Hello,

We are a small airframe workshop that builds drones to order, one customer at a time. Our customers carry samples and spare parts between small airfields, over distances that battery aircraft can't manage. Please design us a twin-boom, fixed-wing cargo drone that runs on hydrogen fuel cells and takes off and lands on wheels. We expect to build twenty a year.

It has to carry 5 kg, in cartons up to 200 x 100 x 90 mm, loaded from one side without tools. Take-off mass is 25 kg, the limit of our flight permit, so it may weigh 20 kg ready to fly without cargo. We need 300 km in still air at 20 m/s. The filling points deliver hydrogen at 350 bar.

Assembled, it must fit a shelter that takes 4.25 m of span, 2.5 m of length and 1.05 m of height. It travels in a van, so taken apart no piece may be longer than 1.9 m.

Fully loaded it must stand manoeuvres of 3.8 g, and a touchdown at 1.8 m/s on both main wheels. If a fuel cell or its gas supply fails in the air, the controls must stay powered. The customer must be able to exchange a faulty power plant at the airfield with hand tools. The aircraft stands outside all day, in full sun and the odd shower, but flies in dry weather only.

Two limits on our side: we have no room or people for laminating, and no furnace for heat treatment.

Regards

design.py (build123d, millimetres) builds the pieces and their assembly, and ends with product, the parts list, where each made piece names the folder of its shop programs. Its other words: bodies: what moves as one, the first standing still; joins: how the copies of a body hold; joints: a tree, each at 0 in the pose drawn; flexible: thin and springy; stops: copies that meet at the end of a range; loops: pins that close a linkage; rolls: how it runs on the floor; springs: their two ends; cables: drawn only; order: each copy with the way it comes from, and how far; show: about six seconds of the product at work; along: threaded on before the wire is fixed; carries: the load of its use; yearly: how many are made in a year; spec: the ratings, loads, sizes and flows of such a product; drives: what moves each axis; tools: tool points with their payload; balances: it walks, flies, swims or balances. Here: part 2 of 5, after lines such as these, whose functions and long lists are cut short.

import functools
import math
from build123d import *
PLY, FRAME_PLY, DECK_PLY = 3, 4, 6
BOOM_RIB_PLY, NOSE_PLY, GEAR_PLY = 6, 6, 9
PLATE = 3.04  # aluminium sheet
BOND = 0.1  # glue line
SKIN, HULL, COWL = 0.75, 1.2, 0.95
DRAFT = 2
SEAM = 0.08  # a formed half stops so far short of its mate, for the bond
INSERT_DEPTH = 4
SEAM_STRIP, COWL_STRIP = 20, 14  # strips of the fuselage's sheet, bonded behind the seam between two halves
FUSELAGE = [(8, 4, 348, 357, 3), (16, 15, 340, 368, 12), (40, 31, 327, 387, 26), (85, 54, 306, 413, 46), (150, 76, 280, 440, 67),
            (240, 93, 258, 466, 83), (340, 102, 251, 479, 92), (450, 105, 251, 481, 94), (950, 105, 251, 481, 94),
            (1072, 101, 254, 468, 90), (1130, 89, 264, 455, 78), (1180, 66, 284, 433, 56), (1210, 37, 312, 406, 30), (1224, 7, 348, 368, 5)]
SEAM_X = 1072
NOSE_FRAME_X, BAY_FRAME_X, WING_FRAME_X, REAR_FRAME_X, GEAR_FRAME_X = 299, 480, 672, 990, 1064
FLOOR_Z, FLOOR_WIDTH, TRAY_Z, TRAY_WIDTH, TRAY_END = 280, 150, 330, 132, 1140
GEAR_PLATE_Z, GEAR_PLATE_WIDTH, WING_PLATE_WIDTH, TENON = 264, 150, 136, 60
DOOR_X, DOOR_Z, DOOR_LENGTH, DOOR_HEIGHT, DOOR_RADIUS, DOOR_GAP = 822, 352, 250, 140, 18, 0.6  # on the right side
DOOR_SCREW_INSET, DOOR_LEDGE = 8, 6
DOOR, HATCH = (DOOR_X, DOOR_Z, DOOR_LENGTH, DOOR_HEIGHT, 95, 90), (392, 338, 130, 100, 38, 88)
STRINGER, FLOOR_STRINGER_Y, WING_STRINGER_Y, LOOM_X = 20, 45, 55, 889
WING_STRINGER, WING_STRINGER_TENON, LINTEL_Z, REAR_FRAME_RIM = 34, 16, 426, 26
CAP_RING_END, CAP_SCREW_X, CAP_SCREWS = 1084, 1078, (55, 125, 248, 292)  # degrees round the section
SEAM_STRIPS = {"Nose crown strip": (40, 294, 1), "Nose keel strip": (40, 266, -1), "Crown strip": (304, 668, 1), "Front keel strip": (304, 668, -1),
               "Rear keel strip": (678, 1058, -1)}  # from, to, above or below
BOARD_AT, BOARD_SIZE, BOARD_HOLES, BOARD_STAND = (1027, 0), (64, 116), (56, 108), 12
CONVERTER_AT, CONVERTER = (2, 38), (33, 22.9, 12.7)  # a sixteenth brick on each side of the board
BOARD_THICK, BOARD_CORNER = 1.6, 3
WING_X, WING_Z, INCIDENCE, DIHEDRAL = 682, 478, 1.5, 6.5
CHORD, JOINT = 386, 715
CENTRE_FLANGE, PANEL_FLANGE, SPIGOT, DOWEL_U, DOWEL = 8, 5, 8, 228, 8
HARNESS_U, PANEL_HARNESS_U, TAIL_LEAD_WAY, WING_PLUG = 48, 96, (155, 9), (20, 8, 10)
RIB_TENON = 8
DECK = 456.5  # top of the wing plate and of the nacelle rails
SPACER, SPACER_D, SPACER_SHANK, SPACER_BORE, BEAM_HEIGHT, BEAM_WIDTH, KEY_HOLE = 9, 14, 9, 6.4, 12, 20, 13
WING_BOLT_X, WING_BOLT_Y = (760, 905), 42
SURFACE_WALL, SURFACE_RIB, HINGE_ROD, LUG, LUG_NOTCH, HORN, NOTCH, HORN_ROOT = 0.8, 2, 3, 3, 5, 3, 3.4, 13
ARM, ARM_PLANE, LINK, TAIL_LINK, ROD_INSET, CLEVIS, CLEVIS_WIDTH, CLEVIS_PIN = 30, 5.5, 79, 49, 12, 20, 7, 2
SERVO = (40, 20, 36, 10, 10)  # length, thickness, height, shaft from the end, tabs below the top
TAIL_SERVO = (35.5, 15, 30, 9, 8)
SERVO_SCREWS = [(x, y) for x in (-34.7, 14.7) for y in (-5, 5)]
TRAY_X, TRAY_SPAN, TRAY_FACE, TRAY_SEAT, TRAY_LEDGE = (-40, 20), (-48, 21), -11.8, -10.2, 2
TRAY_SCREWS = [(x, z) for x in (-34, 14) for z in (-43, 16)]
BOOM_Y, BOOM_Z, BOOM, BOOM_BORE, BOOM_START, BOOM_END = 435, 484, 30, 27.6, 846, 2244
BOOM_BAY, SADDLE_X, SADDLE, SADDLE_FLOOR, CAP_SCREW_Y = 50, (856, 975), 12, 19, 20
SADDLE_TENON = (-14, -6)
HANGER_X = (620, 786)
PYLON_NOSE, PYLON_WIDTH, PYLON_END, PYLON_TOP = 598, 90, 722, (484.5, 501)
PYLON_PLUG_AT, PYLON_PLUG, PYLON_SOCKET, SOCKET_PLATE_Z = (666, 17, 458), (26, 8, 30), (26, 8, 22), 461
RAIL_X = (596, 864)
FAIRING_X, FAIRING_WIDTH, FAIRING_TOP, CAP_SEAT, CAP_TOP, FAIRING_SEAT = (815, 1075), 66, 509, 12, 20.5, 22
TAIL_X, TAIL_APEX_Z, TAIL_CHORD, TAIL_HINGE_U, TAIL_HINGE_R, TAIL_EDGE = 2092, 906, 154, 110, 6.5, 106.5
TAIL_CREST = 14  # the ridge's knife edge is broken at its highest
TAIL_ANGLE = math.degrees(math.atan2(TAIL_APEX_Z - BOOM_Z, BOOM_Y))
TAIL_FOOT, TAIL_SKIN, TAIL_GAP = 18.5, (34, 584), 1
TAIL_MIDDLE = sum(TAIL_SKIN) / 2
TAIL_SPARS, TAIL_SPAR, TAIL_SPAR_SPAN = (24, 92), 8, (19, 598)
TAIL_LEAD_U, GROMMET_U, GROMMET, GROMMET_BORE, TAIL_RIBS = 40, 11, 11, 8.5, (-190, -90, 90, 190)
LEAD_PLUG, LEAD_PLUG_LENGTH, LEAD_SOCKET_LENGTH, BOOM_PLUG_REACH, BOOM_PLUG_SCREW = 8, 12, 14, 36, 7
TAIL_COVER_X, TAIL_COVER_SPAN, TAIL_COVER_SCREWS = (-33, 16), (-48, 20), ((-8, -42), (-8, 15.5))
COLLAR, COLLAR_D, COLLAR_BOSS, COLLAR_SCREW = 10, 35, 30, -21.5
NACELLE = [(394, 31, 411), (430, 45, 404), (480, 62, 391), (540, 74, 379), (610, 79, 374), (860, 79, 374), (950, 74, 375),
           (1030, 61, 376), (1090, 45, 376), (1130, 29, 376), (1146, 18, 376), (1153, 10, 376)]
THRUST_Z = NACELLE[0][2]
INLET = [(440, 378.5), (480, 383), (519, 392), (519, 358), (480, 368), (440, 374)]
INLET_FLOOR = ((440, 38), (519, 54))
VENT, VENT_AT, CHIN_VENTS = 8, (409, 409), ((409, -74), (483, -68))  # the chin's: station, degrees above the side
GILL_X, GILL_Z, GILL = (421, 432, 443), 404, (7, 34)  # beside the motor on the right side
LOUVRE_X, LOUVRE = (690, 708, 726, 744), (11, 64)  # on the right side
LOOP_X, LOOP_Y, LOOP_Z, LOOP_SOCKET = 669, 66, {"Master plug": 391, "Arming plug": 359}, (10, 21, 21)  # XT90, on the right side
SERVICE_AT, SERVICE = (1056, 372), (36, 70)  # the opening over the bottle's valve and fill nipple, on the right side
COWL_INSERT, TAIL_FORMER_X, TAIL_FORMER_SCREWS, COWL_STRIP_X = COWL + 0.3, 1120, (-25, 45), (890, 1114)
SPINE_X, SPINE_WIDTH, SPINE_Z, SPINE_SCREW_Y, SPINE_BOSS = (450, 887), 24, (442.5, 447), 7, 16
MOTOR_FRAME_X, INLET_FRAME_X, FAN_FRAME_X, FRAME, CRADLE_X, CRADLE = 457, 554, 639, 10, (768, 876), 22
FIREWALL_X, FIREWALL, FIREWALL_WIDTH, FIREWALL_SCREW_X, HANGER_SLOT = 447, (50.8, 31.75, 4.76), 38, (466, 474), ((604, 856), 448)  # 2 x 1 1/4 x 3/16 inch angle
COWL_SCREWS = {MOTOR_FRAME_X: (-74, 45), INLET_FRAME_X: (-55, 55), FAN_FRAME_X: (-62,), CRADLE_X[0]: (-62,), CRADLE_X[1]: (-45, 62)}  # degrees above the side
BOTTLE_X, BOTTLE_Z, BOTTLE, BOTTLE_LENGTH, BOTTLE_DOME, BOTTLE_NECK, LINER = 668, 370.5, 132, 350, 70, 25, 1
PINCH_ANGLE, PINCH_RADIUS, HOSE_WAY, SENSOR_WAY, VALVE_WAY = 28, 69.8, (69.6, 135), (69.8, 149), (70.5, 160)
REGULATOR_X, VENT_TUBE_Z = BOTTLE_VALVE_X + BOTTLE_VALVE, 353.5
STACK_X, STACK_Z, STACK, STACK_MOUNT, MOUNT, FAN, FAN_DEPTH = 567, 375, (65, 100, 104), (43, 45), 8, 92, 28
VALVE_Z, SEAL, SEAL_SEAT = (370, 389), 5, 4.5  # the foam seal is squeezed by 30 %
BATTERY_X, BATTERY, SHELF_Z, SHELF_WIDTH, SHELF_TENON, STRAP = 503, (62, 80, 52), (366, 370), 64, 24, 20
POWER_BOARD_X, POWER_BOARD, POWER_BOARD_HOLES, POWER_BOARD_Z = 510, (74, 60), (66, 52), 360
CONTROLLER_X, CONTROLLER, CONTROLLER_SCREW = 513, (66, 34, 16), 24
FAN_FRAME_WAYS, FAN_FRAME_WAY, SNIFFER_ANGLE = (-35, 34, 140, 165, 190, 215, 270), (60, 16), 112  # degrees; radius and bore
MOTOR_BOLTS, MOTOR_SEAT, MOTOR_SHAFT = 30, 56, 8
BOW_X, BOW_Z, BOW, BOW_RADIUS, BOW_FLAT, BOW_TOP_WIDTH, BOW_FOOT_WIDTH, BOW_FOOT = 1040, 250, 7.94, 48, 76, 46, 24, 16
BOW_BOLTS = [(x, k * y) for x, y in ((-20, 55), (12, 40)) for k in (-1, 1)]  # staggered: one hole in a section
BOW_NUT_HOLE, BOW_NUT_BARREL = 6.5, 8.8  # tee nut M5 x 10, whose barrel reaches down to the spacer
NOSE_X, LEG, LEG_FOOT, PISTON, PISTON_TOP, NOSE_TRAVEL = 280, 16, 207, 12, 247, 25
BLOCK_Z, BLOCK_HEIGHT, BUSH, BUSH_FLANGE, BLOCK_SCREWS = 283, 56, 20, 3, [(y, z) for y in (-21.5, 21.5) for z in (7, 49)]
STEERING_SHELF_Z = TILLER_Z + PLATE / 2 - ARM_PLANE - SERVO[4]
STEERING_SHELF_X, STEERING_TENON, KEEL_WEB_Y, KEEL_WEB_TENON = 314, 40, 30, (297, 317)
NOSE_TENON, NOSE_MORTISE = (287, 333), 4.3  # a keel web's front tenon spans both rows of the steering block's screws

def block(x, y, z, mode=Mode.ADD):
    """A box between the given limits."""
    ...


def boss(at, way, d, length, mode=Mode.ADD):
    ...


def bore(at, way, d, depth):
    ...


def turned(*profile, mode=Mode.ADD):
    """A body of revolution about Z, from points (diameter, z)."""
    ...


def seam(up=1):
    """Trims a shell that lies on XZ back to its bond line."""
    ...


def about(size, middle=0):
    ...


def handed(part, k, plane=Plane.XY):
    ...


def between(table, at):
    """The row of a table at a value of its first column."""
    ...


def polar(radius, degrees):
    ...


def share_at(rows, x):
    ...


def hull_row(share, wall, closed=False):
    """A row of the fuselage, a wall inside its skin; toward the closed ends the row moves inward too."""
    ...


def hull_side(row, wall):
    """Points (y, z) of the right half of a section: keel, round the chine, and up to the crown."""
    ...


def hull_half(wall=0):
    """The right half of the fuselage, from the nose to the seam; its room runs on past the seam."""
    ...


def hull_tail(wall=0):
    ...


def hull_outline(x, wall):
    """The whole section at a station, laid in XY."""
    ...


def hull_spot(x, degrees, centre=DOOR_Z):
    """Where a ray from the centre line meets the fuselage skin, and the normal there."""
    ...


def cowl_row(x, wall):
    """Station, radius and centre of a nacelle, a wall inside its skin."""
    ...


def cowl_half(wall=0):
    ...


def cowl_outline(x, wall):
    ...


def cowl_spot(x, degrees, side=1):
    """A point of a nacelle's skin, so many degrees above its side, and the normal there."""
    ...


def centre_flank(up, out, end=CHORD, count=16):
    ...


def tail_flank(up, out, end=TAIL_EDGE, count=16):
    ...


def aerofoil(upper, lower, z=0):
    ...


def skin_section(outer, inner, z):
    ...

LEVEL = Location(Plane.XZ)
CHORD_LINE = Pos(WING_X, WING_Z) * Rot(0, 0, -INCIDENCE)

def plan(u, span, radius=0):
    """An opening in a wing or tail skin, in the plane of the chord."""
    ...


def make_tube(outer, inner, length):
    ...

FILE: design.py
def make_servo_frame(k):
    """Bonded to a rib behind the opening in the skin."""
    span = (TRAY_SPAN[0] - TRAY_LEDGE, TRAY_SPAN[1] + TRAY_LEDGE)
    with BuildPart() as frame:
        block((TRAY_X[0] - TRAY_LEDGE, TRAY_X[1] + TRAY_LEDGE), (TRAY_SEAT, TRAY_SEAT + 6), span)
        block((TRAY_X[0] - TRAY_LEDGE, TRAY_X[1] + TRAY_LEDGE), (TRAY_SEAT, 8), (span[1] - 2, span[1]))
        block((TRAY_X[0] + 2, TRAY_X[1] - 2), (TRAY_SEAT, 8), (-38, 11), Mode.SUBTRACT)
        for x, z in TRAY_SCREWS:
            bore((x, TRAY_SEAT, z), (0, 1, 0), 1.75, 6)
    return handed(frame.part, k)


# ---------------------------------------------------------------- booms, pylons and tail

def make_boom():
    with BuildPart() as boom:
        add(make_tube(BOOM, BOOM_BORE, BOOM_END - BOOM_START))
        bore((0, 0, TAIL_X + GROMMET_U - BOOM_START), (0, 1, 0), GROMMET, BOOM)
        bore((0, 0, BOOM_END - BOOM_PLUG_SCREW - BOOM_START), (0, -1, 0), 2.5, BOOM)
    return boom.part


def make_grommet():
    """Keeps a tail lead off the carbon's edge, and passes its plug. It stands ahead of the collars, so the tail slides off over it."""
    with BuildPart() as grommet:
        turned((GROMMET_BORE, 1.2), (GROMMET + 3, 1.2), (GROMMET + 3, 0), (GROMMET + 0.3, 0), (GROMMET + 0.3, -2.5), (GROMMET + 1.2, -2.7), (GROMMET - 1, -4), (GROMMET_BORE, -4))
    return grommet.part


def make_lead_socket():
    with BuildPart() as socket:
        turned((0, -LEAD_SOCKET_LENGTH), (LEAD_PLUG, -LEAD_SOCKET_LENGTH), (LEAD_PLUG, 0), (5, 0), (5, -6), (0, -6))
    return socket.part


def make_lead_plug():
    with BuildPart() as plug:
        turned((0, -5.5), (4.4, -5.5), (5.04, -5), (5.04, 0), (LEAD_PLUG, 0), (LEAD_PLUG, LEAD_PLUG_LENGTH - 3), (5, LEAD_PLUG_LENGTH), (0, LEAD_PLUG_LENGTH))
    return plug.part


BOOM_SOCKET_Y = -5


def make_boom_plug():
    """Its tongue carries the socket for the tail's lead, and brings it out into reach."""
    with BuildPart() as plug:
        turned((0, 4), (BOOM - 4, 4), (BOOM, 2), (BOOM, 0), (BOOM_BORE - 2 * BOND, 0), (BOOM_BORE - 2 * BOND, -10), (BOOM_BORE - 3, -10), (BOOM_BORE - 3, 1), (0, 1))
        with BuildSketch(Plane.XY.offset(1)):
            Circle(BOOM_BORE / 2 - 0.5)
            with Locations((0, BOOM_SOCKET_Y - 3)):
                Rectangle(10, 10, align=(Align.CENTER, Align.MAX), mode=Mode.INTERSECT)
        extrude(amount=-BOOM_PLUG_REACH - 1)
        boss((0, BOOM_SOCKET_Y, -BOOM_PLUG_REACH), (0, 0, 1), LEAD_PLUG + 4, 10)
        bore((0, BOOM_SOCKET_Y, -BOOM_PLUG_REACH), (0, 0, 1), LEAD_PLUG + 2 * BOND, LEAD_SOCKET_LENGTH + BOND)
        bore((0, 0, -BOOM_PLUG_SCREW), (0, -1, 0), 1.75, BOOM)
    return plug.part


def make_boom_saddle():
    half, (low, high) = BOOM_BAY / 2, SADDLE_TENON
    with BuildPart() as saddle:
        with BuildSketch() as side:
            Polygon((-half, -1), (-half, high), (-half - BOOM_RIB_PLY, high), (-half - BOOM_RIB_PLY, low), (-half, low), (-half + 6, -SADDLE_FLOOR),
                    (half - 6, -SADDLE_FLOOR), (half, low), (half + BOOM_RIB_PLY, low), (half + BOOM_RIB_PLY, high), (half, high), (half, -1), align=None)
            with Locations((-half - 1.3, high + 1.3), (half + 1.3, high + 1.3)):
                Circle(2, mode=Mode.SUBTRACT)
            Circle(BOOM / 2 + 0.02, mode=Mode.SUBTRACT)
        extrude(amount=SADDLE)
        for x in (-CAP_SCREW_Y, CAP_SCREW_Y):
            bore((x, -1, SADDLE / 2), (0, -1, 0), 4, SADDLE_FLOOR)
    return saddle.part


def make_boom_cap():
    with BuildPart() as cap:
        with BuildSketch() as side:
            Polygon((-14.5, CAP_SEAT), (14.5, CAP_SEAT), (6.5, CAP_TOP), (-6.5, CAP_TOP), align=None)
            Rectangle(BOOM_BAY - 1, 2 * CAP_SEAT)
            fillet([v for v in side.vertices() if abs(v.X) < BOOM / 2 and abs(v.Y - CAP_SEAT) < 0.1], 2)
            with Locations((0, 1)):
                Rectangle(60, 30, align=(Align.CENTER, Align.MAX), mode=Mode.SUBTRACT)
            Circle(BOOM / 2 + 0.02, mode=Mode.SUBTRACT)
        extrude(amount=SADDLE)
        for x in (-CAP_SCREW_Y, CAP_SCREW_Y):
            bore((x, 0, SADDLE / 2), (0, 1, 0), 4.5, CAP_SEAT + 1)
        bore((0, 0, SADDLE / 2), (0, 1, 0), 3, CAP_TOP)
    return cap.part


def wing_envelope(gap):
    return CHORD_LINE * aerofoil(centre_flank(1, SKIN + gap), centre_flank(-1, SKIN + gap))


PYLON_SLOPE = (PYLON_TOP[1] - PYLON_TOP[0]) / (PYLON_END - PYLON_NOSE)
PYLON_HOLE_Z = PYLON_TOP[0] + (HANGER_X[0] - PYLON_NOSE) * PYLON_SLOPE


def make_pylon():
    """The fairing ahead of the leading edge, bonded on the upper skin. It is open below, where the rail closes it."""
    def side(wall):
        nose, floor, (low, high) = PYLON_NOSE + wall, DECK + 0.3 - wall, (z - wall for z in PYLON_TOP)
        with BuildSketch() as outline:
            with BuildLine():
                FilletPolyline((nose, floor), (nose, low), (PYLON_END, high), radius=14 - wall)
                Polyline((PYLON_END, high), (PYLON_END, floor), (nose, floor))
            make_face()
        return outline.sketch
    with BuildPart() as pylon:
        extrude(side(0), PYLON_WIDTH / 2, both=True)
        fillet([e for e in pylon.edges() if abs(e.center().Z) > 1 and e.center().X < PYLON_END - 1 and e.center().Y > DECK + 1], 4)
        extrude(side(2), PYLON_WIDTH / 2 - 3.6, both=True, mode=Mode.SUBTRACT)
        extrude(wing_envelope(0.17), PYLON_WIDTH, both=True, mode=Mode.SUBTRACT)
        block((WING_X + 10, PYLON_END), (DECK - 1, WING_Z), about(100), Mode.SUBTRACT)
        with Locations(Pos(PYLON_END - 23, WING_Z + 18) * Rot(0, 0, 14)):
            Box(40, 40, 100, align=(Align.MIN, Align.CENTER, Align.CENTER), mode=Mode.SUBTRACT)
        bore((HANGER_X[0], PYLON_HOLE_Z, 0), (PYLON_SLOPE, -1, 0), KEY_HOLE, 10)
    return pylon.part


def make_socket_plate():
    """Bonded between the boom ribs; it holds the socket that the nacelle plugs into."""
    with BuildPart() as plate:
        with BuildSketch():
            Rectangle(PYLON_SOCKET[0] + 12, BOOM_BAY - 2 * BOND)
            with Locations((0, PYLON_PLUG_AT[1])):
                Rectangle(PYLON_SOCKET[0] + 2 * BOND, PYLON_SOCKET[1] + 2 * BOND, mode=Mode.SUBTRACT)
        extrude(amount=DECK_PLY)
    return plate.part


def make_boom_fairing():
    """Covers the saddles where the boom leaves the wing; it is screwed to their caps."""
    def hood(wall):
        stations = [(FAIRING_X[0], FAIRING_TOP - 1), (SADDLE_X[0], FAIRING_TOP), (SADDLE_X[1] + 10, FAIRING_TOP - 3), (FAIRING_X[1], BOOM_Z + BOOM / 2 + 2.5)]
        sections = []
        for (x, top), radius in zip(stations, (5, 7, 8, 22)):
            face = Face(Wire.make_polygon([(x, y, z) for y, z in ((WING_Z - 30, -FAIRING_WIDTH / 2 + wall), (top - wall, -FAIRING_WIDTH / 2 + wall),
                                                                    (top - wall, FAIRING_WIDTH / 2 - wall), (WING_Z - 30, FAIRING_WIDTH / 2 - wall))]))
            sections.append(face.fillet_2d(radius - wall, face.vertices().sort_by(Axis.Y)[2:]))
        return sections
    with BuildPart() as room:
        loft(hood(1.2), ruled=True)
        block((FAIRING_X[1] - 9, FAIRING_X[1]), (0, 600), about(100), Mode.SUBTRACT)
        block((FAIRING_X[0], FAIRING_X[0] + 12), (0, 600), about(100), Mode.SUBTRACT)
        for x in SADDLE_X:
            bore((x, BOOM_Z + CAP_TOP, 0), (0, 1, 0), 10, 10)
    with BuildPart() as fairing:
        loft(hood(0), ruled=True)
        add(room.part, mode=Mode.SUBTRACT)
        extrude(wing_envelope(0.15), FAIRING_WIDTH, both=True, mode=Mode.SUBTRACT)
        extrude(CHORD_LINE * Pos(CHORD / 2, -30) * Face.make_rect(CHORD + 40, 60), FAIRING_WIDTH, both=True, mode=Mode.SUBTRACT)
        block((WING_X + CHORD - 0.4, FAIRING_X[1] + 1), (0, 600), about(100), Mode.SUBTRACT)
        bore((SADDLE_X[1], BOOM_Z, 0), (1, 0, 0), BOOM + 1, 200)
        block((SADDLE_X[1], FAIRING_X[1]), (0, BOOM_Z), about(BOOM + 1), Mode.SUBTRACT)
        for x in SADDLE_X:
            bore((x, BOOM_Z, 0), (0, 1, 0), 3.4, 40)
            bore((x, BOOM_Z + FAIRING_SEAT, 0), (0, 1, 0), 6.5, 10)
    return fairing.part


def make_tail_collar():
    """Clamps the boom; a tail spar is bonded in its boss."""
    with BuildPart() as collar:
        with BuildSketch() as side:
            Circle(COLLAR_D / 2)
            Polygon((-6, COLLAR_BOSS), (-6, 0), (-7, 0), (-7, COLLAR_SCREW - 4), (7, COLLAR_SCREW - 4), (7, 0), (6, 0), (6, COLLAR_BOSS), align=None)
            fillet([v for v in side.vertices() if abs(math.hypot(v.X, v.Y) - COLLAR_D / 2) < 0.01 and abs(v.X) < 8], 2)
            Circle(BOOM / 2 + 0.02, mode=Mode.SUBTRACT)
            Rectangle(3.6, 40, align=(Align.CENTER, Align.MAX), mode=Mode.SUBTRACT)
        extrude(amount=COLLAR)
        bore((0, COLLAR_BOSS, COLLAR / 2), (0, -1, 0), TAIL_SPAR + BOND, COLLAR_BOSS - TAIL_SPAR_SPAN[0])
        bore((0, COLLAR_SCREW, COLLAR / 2), (1, 0, 0), 3.4, 8)
        bore((0, COLLAR_SCREW, COLLAR / 2), (-1, 0, 0), 3, 8)
    return collar.part


TAIL_SERVO_U = TAIL_HINGE_U - TAIL_LINK


def tail_opening(k):
    return plan([TAIL_SERVO_U + x + gap for x, gap in zip(TAIL_COVER_X, (-0.4, 0.4))], sorted(k * (z - ARM_PLANE + gap) for z, gap in zip(TAIL_COVER_SPAN, (-0.4, 0.4))), 3.5)


def make_tail_skin(up, k=1):
    """Drawn about its middle; the inner skin has the servo's opening."""
    with BuildPart() as skin:
        extrude(skin_section(tail_flank(up, SKIN), tail_flank(up, 0), 0), TAIL_MIDDLE - TAIL_SKIN[0], both=True)
        if up < 0:
            extrude(tail_opening(1), 30, both=True, mode=Mode.SUBTRACT)
    return handed(skin.part, k)


def tail_section(z):
    return aerofoil(tail_flank(1, SKIN, TAIL_CHORD), tail_flank(-1, SKIN, TAIL_CHORD), z)


def tail_spigot(z):
    return aerofoil(*[tail_flank(up, -BOND, TAIL_HINGE_U - TAIL_HINGE_R - 2) for up in (1, -1)], z)


def make_tail_rib(lug=False):
    """Two in each bay carry the skins; those next to the servo also carry the ruddervator's hinge rod."""
    with BuildPart() as rib:
        with BuildSketch():
            add(tail_spigot(0))
            if lug:
                with Locations((TAIL_HINGE_U, 0)):
                    Rectangle(TAIL_HINGE_R + 3, 6, align=(Align.MAX, Align.CENTER))
                    Circle(RIB_TENON / 2)
                    Circle(HINGE_ROD / 2 + 0.1, mode=Mode.SUBTRACT)
            with Locations(*[(u, 0) for u in TAIL_SPARS]):
                Circle(TAIL_SPAR / 2 + BOND, mode=Mode.SUBTRACT)
            with Locations((sum(TAIL_SPARS) / 2 - 3, 0)):
                SlotOverall(40, 9, mode=Mode.SUBTRACT)
        extrude(amount=PLY / 2, both=True)
    return rib.part


def make_tail_root_rib():
    with BuildPart() as rib:
        extrude(tail_section(TAIL_FOOT), TAIL_SKIN[0] - TAIL_FOOT, dir=(0, 0, 1))
        extrude(tail_spigot(TAIL_SKIN[0]), SPIGOT, dir=(0, 0, 1))
        for u in TAIL_SPARS:
            block(about(COLLAR + 0.6, u), about(12.6), (TAIL_FOOT, COLLAR_BOSS + 0.3), Mode.SUBTRACT)
            bore((u, 0, TAIL_FOOT), (0, 0, 1), TAIL_SPAR + 2 * BOND, 30)
        with BuildSketch(Plane.XY.offset(TAIL_FOOT)):
            with Locations((sum(TAIL_SPARS) / 2 - 1, 0)):
                SlotOverall(48, 14)
        extrude(amount=30, mode=Mode.SUBTRACT)
        bore((GROMMET_U, 0, TAIL_FOOT), (0, 0, 1), GROMMET_BORE, 30)
        bore((TAIL_HINGE_U, 0, TAIL_FOOT), (0, 0, 1), HINGE_ROD + 0.3, TAIL_SKIN[0] - TAIL_FOOT)
    return rib.part


def tail_frame(k):
    """A tail panel: X aft, Y out of its upper face, k * Z from the boom to the apex."""
    c, s = polar(1, TAIL_ANGLE)
    return Location(Plane((TAIL_X, k * BOOM_Y, BOOM_Z), x_dir=(1, 0, 0), z_dir=(0, -c, k * s)))


def make_tail_apex():
    """Joins the two panels at a mitre; drawn about the ridge."""
    with BuildPart() as stub:
        extrude(tail_section(TAIL_SKIN[1]), 40, dir=(0, 0, 1))
        extrude(tail_spigot(TAIL_SKIN[1]), SPIGOT, dir=(0, 0, -1))
        for u in TAIL_SPARS:
            bore((u, 0, TAIL_SPAR_SPAN[1]), (0, 0, -1), TAIL_SPAR + 2 * BOND, 30)
        with BuildSketch(Plane.XY.offset(TAIL_SKIN[1] - SPIGOT)):
            with Locations((sum(TAIL_SPARS) / 2 - 1, 0)):
                SlotOverall(52, 14)
        extrude(amount=SPIGOT + 14, mode=Mode.SUBTRACT)
        bore((TAIL_HINGE_U, 0, TAIL_SKIN[1]), (0, 0, 1), HINGE_ROD + 0.3, 10)
    with BuildPart() as apex:
        add(Pos(-TAIL_X, 0, -TAIL_APEX_Z) * tail_frame(1) * stub.part)
        split(bisect_by=Plane.XZ, keep=Keep.BOTTOM)
        mirror(about=Plane.XZ)
        split(bisect_by=Plane.XY.offset(TAIL_CREST), keep=Keep.BOTTOM)
    return apex.part


def make_tail_servo_rib(k):
    """Drawn about the servo's shaft; the cover holds the servo in its pocket."""
    length, thick, height, shaft, tabs = TAIL_SERVO
    seat, span = -thick / 2, (TAIL_COVER_SPAN[0] - 3, TAIL_COVER_SPAN[1] + 3)
    with BuildPart() as rib:
        extrude(Pos(-TAIL_SERVO_U, 0) * tail_spigot(span[0]), span[1] - span[0], dir=(0, 0, 1))
        block((-TAIL_SERVO_U, TAIL_SPARS[0] - TAIL_SERVO_U - 7), about(30), span, Mode.SUBTRACT)
        for u in TAIL_SPARS:
            bore((u - TAIL_SERVO_U, 0, span[0]), (0, 0, 1), TAIL_SPAR + 2 * BOND, 80)
        block((TAIL_COVER_X[0] - 0.3, TAIL_COVER_X[1] + 0.3), (-20, seat), (TAIL_COVER_SPAN[0] - 0.3, TAIL_COVER_SPAN[1] + 0.3), Mode.SUBTRACT)
        block((shaft - length - 0.1, shaft + 0.1), (-20, thick / 2), (-height - 0.2, 11), Mode.SUBTRACT)
        block((shaft - length - 5.2, shaft + 5.2), (-20, thick / 2), (-tabs - 0.1, 2.6 - tabs), Mode.SUBTRACT)
        block(about(23), (-20, 0), about(HORN + 2, ARM_PLANE), Mode.SUBTRACT)
        block(about(10, TAIL_LEAD_U - TAIL_SERVO_U), (-20, 4), (span[0], -height), Mode.SUBTRACT)  # the servo drops in with its lead plugged
        for x, z in TAIL_COVER_SCREWS:
            bore((x, seat, z), (0, 1, 0), 1.75, 7)
    return handed(rib.part, k)


def make_tail_servo_cover(k):
    seat = -TAIL_SERVO[1] / 2
    with BuildPart() as cover:
        extrude(Pos(0, seat) * plan(TAIL_COVER_X, TAIL_COVER_SPAN, 3), 6, dir=(0, -1, 0))
        extrude(Pos(-TAIL_SERVO_U, 0) * tail_section(0), 50, both=True, mode=Mode.INTERSECT)
        block(about(23), (-20, 0), about(HORN + 2, ARM_PLANE), Mode.SUBTRACT)
        for x, z in TAIL_COVER_SCREWS:
            bore((x, seat, z), (0, -1, 0), 2.5, 6)
            bore((x, seat - 1.5, z), (0, -1, 0), 4.8, 6)
    return handed(cover.part, k)


# ---------------------------------------------------------------- fuselage

def side_view(face):
    """A sketch drawn in (x, z), stood up in the plane of symmetry."""
    return LEVEL * face


def wing_seat():
    """What is trimmed out of the fuselage's back for the wing to sit in."""
    under = [tuple((CHORD_LINE * Pos(p)).position)[:2] for p in centre_flank(-1, SKIN + 0.5, count=24)[4:]]
    under[-1] = (SEAM_X + 14, under[-2][1] + 2.4)
    front, top = WING_X - 0.7, WING_Z + 40
    with BuildSketch() as seat:
        with BuildLine():
            way = Spline(*under) % 0
            corner = (front, under[0][1] - (under[0][0] - front) * way.Y / way.X)
            FilletPolyline(under[0], corner, (front, top), radius=10.5)
            Polyline((front, top), (under[-1][0], top), under[-1])
        make_face()
    return seat.sketch


def door_outline(door, gap):
    x, z, length, height, _, _ = door
    with BuildSketch() as outline:
        with Locations((x, z)):
            RectangleRounded(length + 2 * gap, height + 2 * gap, DOOR_RADIUS + gap)
    return outline.sketch


def hull_seam(x, up):
    """The height at which a seam strip's edges meet the skin; the bond fills the shallow vee between them."""
    keel, bend, back = hull_side(hull_row(share_at(FUSELAGE, x), HULL + 0.14), HULL)
    return between(back[:-5:-1] if up > 0 else [keel, bend[0]], SEAM_STRIP / 2)[1]


def cowl_seam(x, up):
    _, radius, centre = cowl_row(x, COWL + SEAM / 2)
    lean = radius * math.tan(math.radians(DRAFT))
    return centre + up * math.sqrt(radius ** 2 + lean ** 2 - (COWL_STRIP / 2 + lean) ** 2)


def seam_line(start, end, up, height, depth, count=25):
    """Points (x, z) along a seam strip, so deep behind its bonded face."""
    stations = [start + (end - start) * i / (count - 1) for i in range(count)]
    return [Vector(x, height(x, up)) + Vector(height(x + 0.5, up) - height(x - 0.5, up), -1).normalized() * up * depth for x in stations]


def make_seam_strip(start, end, up, height=hull_seam, width=SEAM_STRIP):
    face, back = (seam_line(start, end, up, height, depth) for depth in (0, HULL))
    with BuildPart() as strip:
        with BuildSketch(Plane.XZ):
            with BuildLine():
                for points, i in ((face, 0), (back, -1)):
                    Spline(*points)
                    Line(face[i], back[i])
            make_face()
        extrude(amount=width / 2, both=True)
    return strip.part


BOW_SPACER, LEG_HOLE = 14, 22


def make_fuselage_half(k):
    """k = 1 is the right half, which has the cargo door and the hatch to the nose gear."""
    with BuildPart() as shell:
        add(hull_half())
        add(hull_half(HULL), mode=Mode.SUBTRACT)
        seam()
        extrude(side_view(wing_seat()), 120, both=True, mode=Mode.SUBTRACT)
        for door in (DOOR, HATCH) if k > 0 else ():
            extrude(side_view(door_outline(door, DOOR_GAP)), 120, both=True, mode=Mode.SUBTRACT)
        with Locations((NOSE_X, 0, BOW_Z)):
            Cylinder(LEG_HOLE / 2, 40, rotation=(0, 0, -90), mode=Mode.SUBTRACT)
        for x, y in BOW_BOLTS:
            if y > 0:
                bore((BOW_X + x, y, BOW_Z - 5), (0, 0, 1), BOW_SPACER + 1, 20)
    return handed(shell.part, k, Plane.XZ)


@functools.cache
def door_screws(door):
    x, z, _, height, screw_x, _ = door
    spots = [hull_spot(x + i * screw_x, 0, z + j * (height / 2 - DOOR_SCREW_INSET)) for j in (-1, 1) for i in (-1, 1)]
    return [(hull_half().find_intersection_points(Axis(at + way * 2, -way))[0][0], way) for at, way in spots]


def make_door(door):
    with BuildPart() as panel:
        add(hull_half())
        extrude(side_view(door_outline(door, 0)), 120, both=True, mode=Mode.INTERSECT)
        add(hull_half(HULL), mode=Mode.SUBTRACT)
        for at, way in door_screws(door):
            bore(at + way * 2, -way, 3.4, 6)
    return panel.part


def make_door_frame(door):
    """Bonded behind the opening; the door lies on its ledge."""
    x, _, length, _, _, back = door
    with BuildPart() as room:
        loft([Plane.YZ.offset(at) * hull_outline(at, HULL + 0.12) for at in (x + i * (length + 20) / 6 for i in range(-3, 4))])
    with BuildPart() as frame:
        with BuildSketch(Plane.XZ.offset(-back)):
            add(door_outline(door, 8))
            add(door_outline(door, -DOOR_LEDGE), mode=Mode.SUBTRACT)
            with Locations(*[(at.X, at.Z) for at, _ in door_screws(door)]):
                RectangleRounded(14, 16, 5)
        extrude(amount=-20)
        add(room.part, mode=Mode.INTERSECT)
        for at, way in door_screws(door):
            insert_seat(at, way, HULL + 0.6)
    return frame.part


@functools.cache
def cap_screws():
    return [hull_spot(CAP_SCREW_X, degrees) for degrees in CAP_SCREWS]


def make_tail_cap():
    with BuildPart() as cap:
        add(hull_tail())
        add(hull_tail(HULL), mode=Mode.SUBTRACT)
        for at, way in cap_screws():
            bore(at + way * 2, -way, 3.4, 6)
    return cap.part


def insert_seat(at, way, depth):
    """The hole for a heat-set insert that stands so far under a point of the skin."""
    bore(at, -way, 4, depth + INSERT_DEPTH + 0.8)


def make_cap_ring():
    """Bonded behind the last frame; the tail cap slides over it."""
    start = GEAR_FRAME_X + FRAME_PLY / 2 + BOND
    section = lambda x, wall: Plane.YZ.offset(x) * hull_outline(x, wall)
    with BuildPart() as ring:
        loft([section(x, HULL + 0.3) for x in (start, CAP_RING_END)], ruled=True)
        loft([section(x, HULL + 2.3) for x in (start, CAP_RING_END)], ruled=True, mode=Mode.SUBTRACT)
        block((start, WING_X + CHORD + 1), about(200), (DECK + 9, DECK + 40), Mode.SUBTRACT)
        for at, way in cap_screws():
            boss(at - way * (HULL + 1), -way, 9, 5.5)
            insert_seat(at, way, HULL + 0.8)
    return ring.part


def mortise(width, top, thick, y=0):
    with Locations((y, top - thick / 2)):
        Rectangle(width + 2 * BOND, thick + 2 * BOND, mode=Mode.SUBTRACT)


def frame_window(x, low, high, rim=17):
    with BuildSketch() as window:
        add(hull_outline(x, 0).scale(1 - rim / 105, about=(0, DOOR_Z + 12, 0)))
        with Locations((0, (low + high) / 2)):
            RectangleRounded(260, high - low, 1, mode=Mode.INTERSECT)
    return window.sketch

def make_frame(x):
    """A bulkhead, X across and Y up."""
    ply = NOSE_PLY if x == NOSE_FRAME_X else FRAME_PLY
    with BuildPart() as frame:
        with BuildSketch():
            add(hull_outline(x + math.copysign(ply / 2, x - WING_X), HULL + 0.12))
            if x == NOSE_FRAME_X:
                add(frame_window(x, BLOCK_Z + BLOCK_HEIGHT - 1, 470), mode=Mode.SUBTRACT)
                with Locations(*[(y, BLOCK_Z + z) for y, z in BLOCK_SCREWS]):
                    Circle(2.25, mode=Mode.SUBTRACT)
                for k in (1, -1):
                    mortise(NOSE_MORTISE - 2 * BOND, NOSE_TENON[1], NOSE_TENON[1] - NOSE_TENON[0], k * KEEL_WEB_Y)
            for start, end, up in SEAM_STRIPS.values():
                if start < x < end:
                    mortise(SEAM_STRIP, hull_seam(x, up) + HULL, 2 * HULL)
            if x == BAY_FRAME_X:
                add(frame_window(x, STEERING_SHELF_Z + 8, 470), mode=Mode.SUBTRACT)
                for k in (1, -1):
                    mortise(FRAME_PLY, KEEL_WEB_TENON[1], KEEL_WEB_TENON[1] - KEEL_WEB_TENON[0], k * KEEL_WEB_Y)
                mortise(STEERING_TENON, STEERING_SHELF_Z, FRAME_PLY)
                mortise(TENON, FLOOR_Z, PLY)
            if x == WING_FRAME_X:
                add(frame_window(x, FLOOR_Z - PLY - BOND, LINTEL_Z), mode=Mode.SUBTRACT)
                mortise(TENON, DECK, DECK_PLY)
            if x in (WING_FRAME_X, REAR_FRAME_X):
                for k in (1, -1):
                    mortise(DECK_PLY, DECK - DECK_PLY - BOND, WING_STRINGER_TENON, k * WING_STRINGER_Y)
            if x >= REAR_FRAME_X:
                mortise(2 * TENON, GEAR_PLATE_Z + GEAR_PLY, GEAR_PLY)
            if x == REAR_FRAME_X:
                add(frame_window(x, TRAY_Z + 10, LINTEL_Z, REAR_FRAME_RIM), mode=Mode.SUBTRACT)
                mortise(200, DECK + 44.5, 40)
                for width, top, thick in ((TENON, DECK, DECK_PLY), (TENON, TRAY_Z, PLY), (TENON, FLOOR_Z, PLY)):
                    mortise(width, top, thick)
            if x == GEAR_FRAME_X:
                add(frame_window(x, FLOOR_Z + 8, TRAY_Z - 12), mode=Mode.SUBTRACT)
                add(frame_window(x, TRAY_Z - PLY - BOND, DECK - 8), mode=Mode.SUBTRACT)
                mortise(200, DECK + 48, 40)
        extrude(amount=ply / 2, both=True)
    return frame.part


def deck_blank(front, rear, width, front_tenon, rear_tenon):
    """A shelf between two frames, tenoned through them."""
    with BuildSketch() as blank:
        with Locations(((front + rear) / 2, 0)):
            Rectangle(rear - front - FRAME_PLY - 2 * BOND, width)
        for x, tenon in ((front + 1, front_tenon), (rear - 1, rear_tenon)):
            if tenon:
                with Locations((x, 0)):
                    Rectangle(FRAME_PLY + 2, tenon)
    return blank.sketch


def make_cargo_floor():
    with BuildPart() as floor:
        with BuildSketch():
            add(deck_blank(BAY_FRAME_X, REAR_FRAME_X, FLOOR_WIDTH, TENON, TENON))
            with Locations(((BAY_FRAME_X + REAR_FRAME_X) / 2, 0)), GridLocations(105, FLOOR_WIDTH - 26, 5, 2):  # for the cargo straps
                SlotOverall(28, 5, mode=Mode.SUBTRACT)
        extrude(amount=-PLY)
    return floor.part


def make_wing_plate():
    """Takes the four wing bolts; its tongue carries the satellite receiver."""
    with BuildPart() as plate:
        with BuildSketch():
            add(deck_blank(WING_FRAME_X, REAR_FRAME_X, WING_PLATE_WIDTH, TENON, TENON))
            with Locations((WING_FRAME_X - 34, 0)):
                RectangleRounded(76, TENON, 4)
            with Locations(*[(x, y) for x in WING_BOLT_X for y in (-WING_BOLT_Y, WING_BOLT_Y)]):
                Circle(3.75, mode=Mode.SUBTRACT)
            for x, length, width in ((WING_X + HARNESS_U - 8, 50, 56), (sum(WING_BOLT_X) / 2, 100, 70), (948, 44, 56)):
                with Locations((x, 0)):
                    RectangleRounded(length, width, 14, mode=Mode.SUBTRACT)
        extrude(amount=-DECK_PLY)
    return plate.part


def make_stringer():
    """Two under the cargo floor carry it at 3.8 g. Y runs up to the bonded edge."""
    with BuildPart() as stringer:
        with BuildSketch() as side:
            Rectangle(REAR_FRAME_X - WING_FRAME_X - FRAME_PLY - 2 * BOND, STRINGER, align=(Align.CENTER, Align.MAX))
            chamfer(side.vertices().group_by(Axis.Y)[0], 8)
        extrude(amount=FRAME_PLY / 2, both=True)
    return stringer.part


def make_wing_stringer():
    """Two under the wing plate, close beside its bolts, are tenoned through both frames. Y runs up to the bonded edge."""
    span = REAR_FRAME_X - WING_FRAME_X
    with BuildPart() as stringer:
        with BuildSketch() as side:
            Rectangle(span - FRAME_PLY - 2 * BOND, WING_STRINGER, align=(Align.CENTER, Align.MAX))
            chamfer(side.vertices().group_by(Axis.Y)[0], 10)
            Rectangle(span + FRAME_PLY, WING_STRINGER_TENON, align=(Align.CENTER, Align.MAX))
        extrude(amount=DECK_PLY / 2, both=True)
    return stringer.part


def make_loom_hanger():
    """Keeps the wing's leads off the cargo."""
    with BuildPart() as hanger:
        with BuildSketch():
            RectangleRounded(82, 35, 6, align=(Align.CENTER, Align.MAX))
            with Locations((0, -3)):
                RectangleRounded(74, 27.5, 3, align=(Align.CENTER, Align.MAX), mode=Mode.SUBTRACT)
        extrude(amount=4.5, both=True)
    return hanger.part


def make_gear_plate():
    with BuildPart() as plate:
        with BuildSketch():
            add(deck_blank(REAR_FRAME_X, GEAR_FRAME_X, GEAR_PLATE_WIDTH, 2 * TENON, 2 * TENON))
            with Locations(*[(BOW_X + x, y) for x, y in BOW_BOLTS]):
                Circle(BOW_NUT_HOLE / 2, mode=Mode.SUBTRACT)
        extrude(amount=GEAR_PLY)
    return plate.part


def corners(size, at=(0, 0)):
    return [(at[0] + i * size[0] / 2, at[1] + j * size[1] / 2) for i in (-1, 1) for j in (-1, 1)]


def make_avionics_tray():
    with BuildPart() as tray:
        with BuildSketch() as outline:
            add(deck_blank(REAR_FRAME_X, TRAY_END + FRAME_PLY / 2, TRAY_WIDTH, TENON, 0))
            fillet(outline.vertices().group_by(Axis.X)[-1], 8)
            with Locations(*corners(BOARD_HOLES, BOARD_AT)):
                Circle(1.7, mode=Mode.SUBTRACT)
            with Locations(BOARD_AT):
                RectangleRounded(36, 84, 10, mode=Mode.SUBTRACT)
        extrude(amount=-PLY)
    return tray.part


def make_steering_shelf():
    length, thick, _, shaft, _ = SERVO
    with BuildPart() as shelf:
        with BuildSketch():
            add(deck_blank(STEERING_SHELF_X - FRAME_PLY / 2, BAY_FRAME_X, 2 * KEEL_WEB_Y + FRAME_PLY, 0, STEERING_TENON))
            with Locations((NOSE_X + LINK + shaft - length / 2, 0)):
                Rectangle(length + 0.4, thick + 0.6, mode=Mode.SUBTRACT)
            with Locations(*[(NOSE_X + LINK + x, y) for x, y in SERVO_SCREWS]):
                Circle(1.6, mode=Mode.SUBTRACT)
            with Locations((BAY_FRAME_X - 50, 0)):
                RectangleRounded(66, 40, 12, mode=Mode.SUBTRACT)
        extrude(amount=-FRAME_PLY)
    return shelf.part


def make_keel_web():
    """Two stand behind the steering block's screws, and take the nose leg's moment back to the bay frame."""
    front, rear, top = NOSE_FRAME_X + NOSE_PLY / 2 + BOND, BAY_FRAME_X - FRAME_PLY / 2 - BOND, STEERING_SHELF_Z - FRAME_PLY - BOND
    (low, high), horn = KEEL_WEB_TENON, BLOCK_Z + BLOCK_HEIGHT - 2
    with BuildPart() as web:
        with BuildSketch():
            Polygon((front, BLOCK_Z - 4), (rear, low - 7), (rear, top), (front + 7, top), (front + 3, horn), (front, horn), align=None)
            with Locations((front, NOSE_TENON[0])):
                Rectangle(NOSE_PLY + BOND, NOSE_TENON[1] - NOSE_TENON[0], align=(Align.MAX, Align.MIN))
            with Locations((rear, low)):
                Rectangle(FRAME_PLY + BOND, high - low, align=Align.MIN)
            with Locations((BAY_FRAME_X - 72, (low + high) / 2 - 2)), GridLocations(34, 0, 3, 1):
                Circle(10, mode=Mode.SUBTRACT)
        extrude(amount=FRAME_PLY / 2, both=True)
    return web.part


def make_board(size, holes, pegs, peg):
    with BuildPart() as board:
        with BuildSketch():
            RectangleRounded(*size, BOARD_CORNER)
            with Locations(*corners(holes)):
                Circle(1.6, mode=Mode.SUBTRACT)
            with Locations(*pegs):
                Circle(peg / 2, mode=Mode.SUBTRACT)
        extrude(amount=BOARD_THICK)
    return board.part


def make_servo_converter():
    """An open module with its choke on top; its pins are soldered through the board, and aren't drawn."""
    length, width, height = CONVERTER
    with BuildPart() as converter:
        block(about(length), about(width), (0, 5))
        block(about(14, -3), about(13), (0, height))
    return converter.part


def make_autopilot():
    with BuildPart() as unit:
        block(about(44), about(84), (0, 14))
        fillet(unit.edges().filter_by(Axis.Z), 4)
        chamfer(unit.edges().group_by(Axis.Z)[-1], 1)
        for x, y in [(x, y) for x in (-14, 14) for y in (-28, -10, 10, 28)]:  # locking sockets
            block(about(5, x), about(13, y), (10, 14), Mode.SUBTRACT)
    return unit.part


def make_radio():
    with BuildPart() as unit:
        block(about(54), about(28), (0, 12))
        fillet(unit.edges().filter_by(Axis.Z), 2)
        boss((12, 0, 12), (0, 0, 1), 9, 12)
        boss((12, 0, 24), (0, 0, 1), 6, 46)
        block(about(5, -19), about(11), (8, 12), Mode.SUBTRACT)
    return unit.part


def make_satellite_receiver():
    with BuildPart() as unit:
        turned((0, 0), (50, 0), (50, 8), (42, 14), (0, 14))
        fillet(unit.edges().group_by(Axis.Z)[-1], 3)
    return unit.part


def make_pad(length, width, thick):
    with BuildPart() as pad:
        with BuildSketch():
            RectangleRounded(length, width, 3)
        extrude(amount=thick)
    return pad.part


# ---------------------------------------------------------------- nacelles

def inlet_outline(margin=0):
    with BuildSketch() as outline:
        with BuildLine():
            ThreePointArc(*INLET[:3])
            Line(*INLET[2:4])
            ThreePointArc(*INLET[3:])
            Line(INLET[-1], INLET[0])
        make_face()
        fillet(outline.vertices(), 1.8)
        if margin:
            offset(amount=margin)
    return outline.sketch


def hanger_slot():
    (front, rear), level = HANGER_SLOT
    with BuildSketch() as slot:
        with Locations(((front + rear) / 2, level + 10)):
            RectangleRounded(rear - front, 20, 4)
    return slot.sketch


def cowl_openings(k):
    with BuildSketch() as openings:
        with Locations(VENT_AT):
            Circle(VENT / 2)
        if k > 0:
            for stations, z, (width, height) in ((GILL_X, GILL_Z, GILL), (LOUVRE_X, STACK_Z, LOUVRE)):
                with Locations(*[(x, z) for x in stations]):
                    SlotOverall(height, width, rotation=90)
            with Locations(*[(LOOP_X, z) for z in LOOP_Z.values()]):
                RectangleRounded(LOOP_SOCKET[0] + 4, LOOP_SOCKET[1] + 4, 3.5)
            with Locations(SERVICE_AT):
                RectangleRounded(*SERVICE, 12)
    return openings.sketch


def cowl_screws(x, k):
    return [cowl_spot(x, degrees, k) for degrees in COWL_SCREWS[x]]


def tail_screws():
    return [cowl_spot(TAIL_FORMER_X, degrees) for degrees in TAIL_FORMER_SCREWS]


def shell_screws(k):
    return [spot for x in COWL_SCREWS for spot in cowl_screws(x, k)] + tail_screws() * (k > 0)


def make_nacelle_shell(k):
    """k = 1 is the right half, with the motor's gills, the stack's exhaust louvres, and the openings for the loop plugs and the bottle's valve."""
    with BuildPart() as half:
        add(cowl_half())
        add(cowl_half(COWL), mode=Mode.SUBTRACT)
        seam()
        extrude([face for cut in (inlet_outline(), hanger_slot(), cowl_openings(k)) for face in side_view(cut).faces()], 100, both=True, mode=Mode.SUBTRACT)
    blank = handed(half.part, k, Plane.XZ)
    with BuildPart() as shell:
        add(blank)
        for d, spots in ((3.4, shell_screws(k)), (VENT, [cowl_spot(*vent, k) for vent in CHIN_VENTS])):
            for at, way in spots:
                bore(at + way * 2, -way, d, 5)
    return shell.part


def make_tail_former():
    """Bonded in the left shell; the right one is screwed to it. Its slot holds the vent tube."""
    span = about(FRAME, TAIL_FORMER_X)
    with BuildPart() as former:
        loft([Plane.YZ.offset(at) * cowl_outline(at, COWL + 0.15) for at in span], ruled=True)
        bore((span[0], 0, NACELLE[-1][2] + 2), (1, 0, 0), 34, FRAME)
        with BuildSketch(Plane.YZ.offset(span[0])):
            add(lead_notch(0, VENT_TUBE_Z, 8))
        extrude(amount=FRAME, mode=Mode.SUBTRACT)
        for at, way in tail_screws():
            insert_seat(at, way, COWL_INSERT)
    return former.part


def inlet_floor():
    (x0, y0), (x1, y1) = INLET_FLOOR
    return Plane((x0, y0, INLET[0][1]), x_dir=(x1 - x0, y1 - y0, 0), z_dir=(y0 - y1, x1 - x0, 0))


def make_inlet_duct(k):
    """A flush inlet, bonded behind its opening; drawn on its floor."""
    with BuildPart() as recess:
        extrude(side_view(inlet_outline()), 100, both=True)
        block(about(12, INLET[2][0]), (0, 100), (INLET[3][1] + 0.5, INLET[2][1] - 0.5))
        split(bisect_by=inlet_floor())
    with BuildPart() as duct:
        extrude(side_view(inlet_outline(3)), 100, both=True)
        split(bisect_by=inlet_floor().offset(-1.2))
        add(cowl_half(COWL + 0.15), mode=Mode.INTERSECT)
        add(recess.part, mode=Mode.SUBTRACT)
    with BuildPart() as laid:
        add(inlet_floor().to_local_coords(duct.part))
    return handed(laid.part, k, Plane.XZ)


def nacelle_frame(x, thick, closed=False):
    """A former that fills the cowl, notched for the spine or closed over it, with the seats of its inserts."""
    with BuildPart() as former:
        loft([Plane.YZ.offset(at) * cowl_outline(at, COWL + 0.2) for at in about(thick, x)], ruled=True)
        block(about(thick, x), about(SPINE_WIDTH + 0.4), (SPINE_Z[0], SPINE_Z[1] + 0.3), Mode.SUBTRACT)
        if not closed:
            block(about(thick, x), about(60), (SPINE_Z[1], DECK), Mode.SUBTRACT)
        for y in (-SPINE_SCREW_Y, SPINE_SCREW_Y):
            if closed:
                bore((x, y, SPINE_Z[1]), (0, 0, 1), 7.2, 10)
            insert_seat(Vector(x, y, SPINE_Z[0]), Vector(0, 0, 1), 0)
        for at, way in cowl_screws(x, 1) + cowl_screws(x, -1):
            insert_seat(at, way, COWL_INSERT)
    return former.part


def shelf_mortise(x):
    block(x, about(SHELF_TENON + 0.3), (SHELF_Z[0] - 0.15, SHELF_Z[1] + 0.15), Mode.SUBTRACT)


def round_bolts(circle):
    return [polar(circle / 2, 45 + 90 * i) for i in range(4)]


MOTOR_FRAME_TOP = SPINE_Z[0] - FIREWALL[2]


def screw_pairs(*stations):
    return [(x, y) for x in stations for y in (-SPINE_SCREW_Y, SPINE_SCREW_Y)]


def make_motor_frame():
    """Carries the cowl and the shelf, and none of the motor's load. Air from the nose passes over the motor and through its window."""
    span = about(FRAME, MOTOR_FRAME_X)
    with BuildPart() as frame:
        add(nacelle_frame(MOTOR_FRAME_X, FRAME))
        block(span, about(FIREWALL_WIDTH + 1), (MOTOR_FRAME_TOP, DECK), Mode.SUBTRACT)
        for x, y in screw_pairs(MOTOR_FRAME_X):
            insert_seat(Vector(x, y, MOTOR_FRAME_TOP), Vector(0, 0, 1), 1)
        with BuildSketch(Plane.YZ.offset(span[0])):
            with Locations((0, THRUST_Z - 4)):
                RectangleRounded(68, 44, 12)
        extrude(amount=FRAME, mode=Mode.SUBTRACT)
        for k in (1, -1):
            block(span, (k * 38, k * 70), (INLET[4][1] - 2, INLET[1][1] + 2), Mode.SUBTRACT)
        shelf_mortise(span)
    return frame.part


def make_firewall():
    """An angle under the spine, which takes the motor's thrust and heat. The origin is the middle of its heel."""
    drop, reach, wall = FIREWALL
    shaft = THRUST_Z - SPINE_Z[0]
    with BuildPart() as firewall:
        block((0, wall), about(FIREWALL_WIDTH), (-drop, 0))
        block((0, reach), about(FIREWALL_WIDTH), (-wall, 0))
        bore((0, 0, shaft), (1, 0, 0), 12, wall)
        for y, z in round_bolts(MOTOR_BOLTS):
            bore((0, y, shaft + z), (1, 0, 0), 4.5, wall)
        for d, stations in ((3.4, [MOTOR_FRAME_X]), (3, FIREWALL_SCREW_X)):
            for x, y in screw_pairs(*stations):
                bore((x - FIREWALL_X, y, 0), (0, 0, -1), d, wall)
    return firewall.part


AIR_WINDOW, LEAD_Y, LEAD_Z, LEAD_NOTCH = (70, 80), 59, about(44, STACK_Z), 14
LEAD_WAYS = [(k * LEAD_Y, z) for k in (1, -1) for z in LEAD_Z]
SEAL_OUTLINE = (AIR_WINDOW[0] + 14, AIR_WINDOW[1] + 14, 22)


def stack_mounts():
    return [(y, STACK_Z + z) for y, z in corners([2 * v for v in STACK_MOUNT])]


def lead_notch(y, z, width):
    """Open to the rim, so that a lead is laid in with its plug on."""
    return Pos(y + math.copysign(15, y), z) * Face(SlotOverall(30 + width, width, mode=Mode.PRIVATE).wire())


def make_lead_seal(z):
    """Slit foam, bonded in a notch. It grips the leads, and keeps air from running back past the stack."""
    with BuildPart() as seal:
        with BuildSketch():
            add(lead_notch(LEAD_Y, z, LEAD_NOTCH - BOND))
            add(cowl_outline(INLET_FRAME_X, COWL + 0.3), mode=Mode.INTERSECT)
            with Locations((LEAD_Y, z)):
                Circle(3.3, mode=Mode.SUBTRACT)
                Rectangle(30, 0.4, align=(Align.MIN, Align.CENTER), mode=Mode.SUBTRACT)
        extrude(amount=FRAME / 2, both=True)
    return seal.part


def make_inlet_frame():
    """Carries the stack, and makes all air from the inlets pass through it."""
    span = about(FRAME, INLET_FRAME_X)
    with BuildPart() as frame:
        add(nacelle_frame(INLET_FRAME_X, FRAME, closed=True))
        with BuildSketch(Plane.YZ.offset(span[1])):  # the seal's seat
            with Locations((0, STACK_Z)):
                RectangleRounded(*SEAL_OUTLINE)
                RectangleRounded(*AIR_WINDOW, 8, mode=Mode.SUBTRACT)
        extrude(amount=SEAL_SEAT)
        with BuildSketch(Plane.YZ.offset(span[0])):
            with Locations((0, STACK_Z)):
                RectangleRounded(*AIR_WINDOW, 8)
            with Locations((0, sum(SHELF_Z) / 2)):
                Rectangle(AIR_WINDOW[0], 9, mode=Mode.SUBTRACT)
            with Locations(*stack_mounts()):
                Circle(1.7)
            for y, z in LEAD_WAYS:
                add(lead_notch(y, z, LEAD_NOTCH))
        extrude(amount=FRAME, mode=Mode.SUBTRACT)
        shelf_mortise(span)
    return frame.part


def make_fan_frame():
    """Its back carries the sockets of the two loop plugs, and the plug that mates with the pylon."""
    (start, back), (radius, d), (length, height, _) = about(FRAME, FAN_FRAME_X), FAN_FRAME_WAY, LOOP_SOCKET
    (x, y, top), (plug_length, plug_width, plug_height) = PYLON_PLUG_AT, PYLON_PLUG
    with BuildPart() as frame:
        add(nacelle_frame(FAN_FRAME_X, FRAME))
        with BuildSketch(Plane.YZ.offset(start)):
            with Locations((0, STACK_Z)):
                Circle(FAN / 2 + 1.5)
                with Locations(*[polar(radius, a) for a in (*FAN_FRAME_WAYS, SNIFFER_ANGLE)]):
                    Circle(d / 2)
        extrude(amount=FRAME, mode=Mode.SUBTRACT)
        block((back, LOOP_X + length / 2 + 3), (LOOP_Y - 12, LOOP_Y), (min(LOOP_Z.values()) - height / 2 - 3, max(LOOP_Z.values()) + height / 2 + 3))
        for z in LOOP_Z.values():
            block(about(length + 2 * BOND, LOOP_X), (0, LOOP_Y), about(height + 2 * BOND, z), Mode.SUBTRACT)
        block((back, x + plug_length / 2 + 3), about(plug_width + 6, y), (top - plug_height - 4, SPINE_Z[0] - 0.5))
        block(about(plug_length + 2 * BOND, x), about(plug_width + 2 * BOND, y), (top - plug_height, top), Mode.SUBTRACT)
        block(about(8, x), (y, y + plug_width), (top - plug_height + 2, top), Mode.SUBTRACT)
    return frame.part


def pinch_place(x):
    """Z along the cradle's pinch screw, toward its head."""
    y, z = polar(PINCH_RADIUS, PINCH_ANGLE)
    return Location(Plane((x, y, STACK_Z + z), x_dir=(1, 0, 0), z_dir=(0, *polar(1, PINCH_ANGLE + 90))))


def make_bottle_cradle(number):
    """A slit ring that a screw draws shut on the bottle."""
    x = CRADLE_X[number]
    start = x - CRADLE / 2
    with BuildPart() as cradle:
        add(nacelle_frame(x, CRADLE))
        bore((start, 0, BOTTLE_Z), (1, 0, 0), BOTTLE + 2 * LINER, CRADLE)
        for way, d in ((HOSE_WAY, 6.6), (SENSOR_WAY, 4), (VALVE_WAY, 4)):
            bore((start, polar(*way)[0], STACK_Z + polar(*way)[1]), (1, 0, 0), d, CRADLE)
        with Locations(pinch_place(x)):
            Box(CRADLE, 30, 2, mode=Mode.SUBTRACT)
            Cylinder(1.7, 24, mode=Mode.SUBTRACT)
            with Locations((0, 0, 6)):
                Cylinder(3, 40, align=(Align.CENTER, Align.CENTER, Align.MIN), mode=Mode.SUBTRACT)
            with Locations((CRADLE / 2 - 3.5, 0, -7.3)):
                Box(CRADLE, 5.7, 2.6, mode=Mode.SUBTRACT)
    return cradle.part


def spine_screws():
    return screw_pairs(*COWL_SCREWS, *FIREWALL_SCREW_X) + [(CONTROLLER_X + dx, 0) for dx in (-CONTROLLER_SCREW, CONTROLLER_SCREW)]


def make_nacelle_spine():
    """The nacelle's keel: all frames hang from it, and it hangs from two bolts."""
    with BuildPart() as spine:
        block(SPINE_X, about(SPINE_WIDTH), SPINE_Z)
        for x in HANGER_X:
            block(about(SPINE_BOSS, x), about(SPINE_WIDTH), (SPINE_Z[1], DECK - PLATE))
            bore((x, 0, DECK), (0, 0, -1), 6, 20)
        with Locations(*[(x, y, SPINE_Z[1]) for x, y in spine_screws()]):
            CounterSinkHole(1.7, 3.45, counter_sink_angle=90)
    return spine.part


def make_nacelle_rail():
    """The black plate between wing and nacelle."""
    with BuildPart() as rail:
        with BuildSketch():
            with Locations((sum(RAIL_X) / 2, 0)):
                RectangleRounded(RAIL_X[1] - RAIL_X[0], PYLON_WIDTH + 2, 6)
            with Locations(*[(x, 0) for x in HANGER_X]):
                Circle(3.3, mode=Mode.SUBTRACT)
            for front, rear in ((HANGER_X[0] + 16, HANGER_X[1] - 16), (HANGER_X[1] + 16, RAIL_X[1] - 12)):
                with Locations(((front + rear) / 2, 0)):
                    RectangleRounded(rear - front, 54, 12, mode=Mode.SUBTRACT)
        extrude(amount=-PLATE)
    return rail.part


def make_battery_shelf():
    front, rear = MOTOR_FRAME_X + FRAME / 2 + BOND, INLET_FRAME_X - FRAME / 2 - BOND
    with BuildPart() as shelf:
        block((front, rear), about(SHELF_WIDTH), SHELF_Z)
        block((front - 8, rear + 8), about(SHELF_TENON), SHELF_Z)
        block(about(BATTERY[0] - 12, BATTERY_X), about(BATTERY[1] + 2), SHELF_Z)
        for x, y in corners(POWER_BOARD_HOLES, (POWER_BOARD_X, 0)):
            boss((x, y, POWER_BOARD_Z), (0, 0, 1), 7, SHELF_Z[0] - POWER_BOARD_Z)
            bore((x, y, POWER_BOARD_Z), (0, 0, 1), 2.3, 8)
        for k in (1, -1):  # the strap lies in these
            block(about(STRAP + 2, BATTERY_X), (k * BATTERY[1] / 2, k * SHELF_WIDTH), SHELF_Z, Mode.SUBTRACT)
    return shelf.part


def make_battery():
    with BuildPart() as battery:
        block(about(BATTERY[0]), about(BATTERY[1]), (0, BATTERY[2]))
        fillet(battery.edges(), 2.5)
    return battery.part


def make_battery_strap():
    width, height = BATTERY[1], BATTERY[2] + SHELF_Z[1] - SHELF_Z[0]
    with BuildPart() as strap:
        with BuildSketch(Plane.YZ):
            RectangleRounded(width + 2.4, height + 2.4, 1.3)
            Rectangle(width, height, mode=Mode.SUBTRACT)
        extrude(amount=STRAP / 2, both=True)
    return strap.part


def make_motor_controller():
    length, width, height = CONTROLLER
    with BuildPart() as unit:
        block(about(length), about(width), (-height, 0))
        fillet(unit.edges().filter_by(Axis.X), 1.5)
        for y in (-12, -8, 8, 12):
            block(about(length), about(1.6, y), (-3, 0), Mode.SUBTRACT)
        for x in (-CONTROLLER_SCREW, CONTROLLER_SCREW):
            bore((x, 0, 0), (0, 0, -1), 3, 5.5)
    return unit.part


STACK_PORTS = [(32, -STACK[1] / 2, z - STACK_Z) for z in VALVE_Z]


def make_stack():
    """X runs with the air: 45 open-cathode cells of 40 cm2 between two end plates, then the fan; the controller lies beneath.
    At 0.6 V a cell and 0.46 A/cm2 they give 500 W. The stack comes without a case, since the cowl is its duct."""
    length, width, height = STACK
    with BuildPart() as stack:
        block((0, length), about(width), about(height))
        chamfer(stack.edges().filter_by(Axis.X), 6)
        with BuildSketch(Plane.YZ):
            with GridLocations(4.5, 0, 15, 1):
                Rectangle(1.6, 76)
        extrude(amount=length, mode=Mode.SUBTRACT)
        for k in (1, -1):
            block((6, length - 6), about(width - 24), (k * height / 2, k * (height / 2 - 3)), Mode.SUBTRACT)
        block((8, length - 8), about(44), (-height / 2 - 13, 3 - height / 2))
        boss((length, 0, 0), (1, 0, 0), FAN, FAN_DEPTH)
        bore((length, 0, 0), (1, 0, 0), FAN - 5, FAN_DEPTH)
        boss((length + 5, 0, 0), (1, 0, 0), 32, FAN_DEPTH - 5)
        with Locations(*[Pos(length + 15, 0, 0) * Rot(360 / 7 * i, 0, 0) * Pos(0, 0, 29.5) * Rot(0, 0, 35) for i in range(7)]):
            Box(1.4, 20, 30)
        for y, z in stack_mounts():
            bore((0, y, z - STACK_Z), (1, 0, 0), 3, 8)
        for at in STACK_PORTS:
            bore(at, (0, 1, 0), 5, 7)
    return stack.part


def make_stack_mount():
    with BuildPart() as mount:
        turned((0, -6), (3, -6), (3, 0), (10, 0), (10, MOUNT), (3, MOUNT), (3, MOUNT - 5), (0, MOUNT - 5))
    return mount.part


def make_stack_seal():
    with BuildPart() as seal:
        with BuildSketch():
            RectangleRounded(*SEAL_OUTLINE)
            RectangleRounded(*AIR_WINDOW, 12, mode=Mode.SUBTRACT)
        extrude(amount=SEAL)
    return seal.part


def make_gas_valve():
    with BuildPart() as valve:
        turned((0, -5), (5, -5), (5, 0), (14, 0), (14, 8), (16, 8), (16, 20), (0, 20))
        boss((5, 0, 4.5), (1, 0, 0), 8.6, 11)  # push-in fitting
    return valve.part


def make_hose_elbow():
    with BuildPart() as elbow:
        turned((0, -5), (5, -5), (5, 0), (10, 0), (10, 10), (0, 10))
        boss((2, 0, 4.5), (1, 0, 0), 8.6, 14)
    return elbow.part


def make_hydrogen_sensor():
    d, neck = FAN_FRAME_WAY[1] - 2 * BOND, FRAME + 2 * BOND
    with BuildPart() as sensor:
        turned((0, 0), (d, 0), (d, neck), (18, neck), (18, FRAME + 4), (0, FRAME + 4))
    return sensor.part
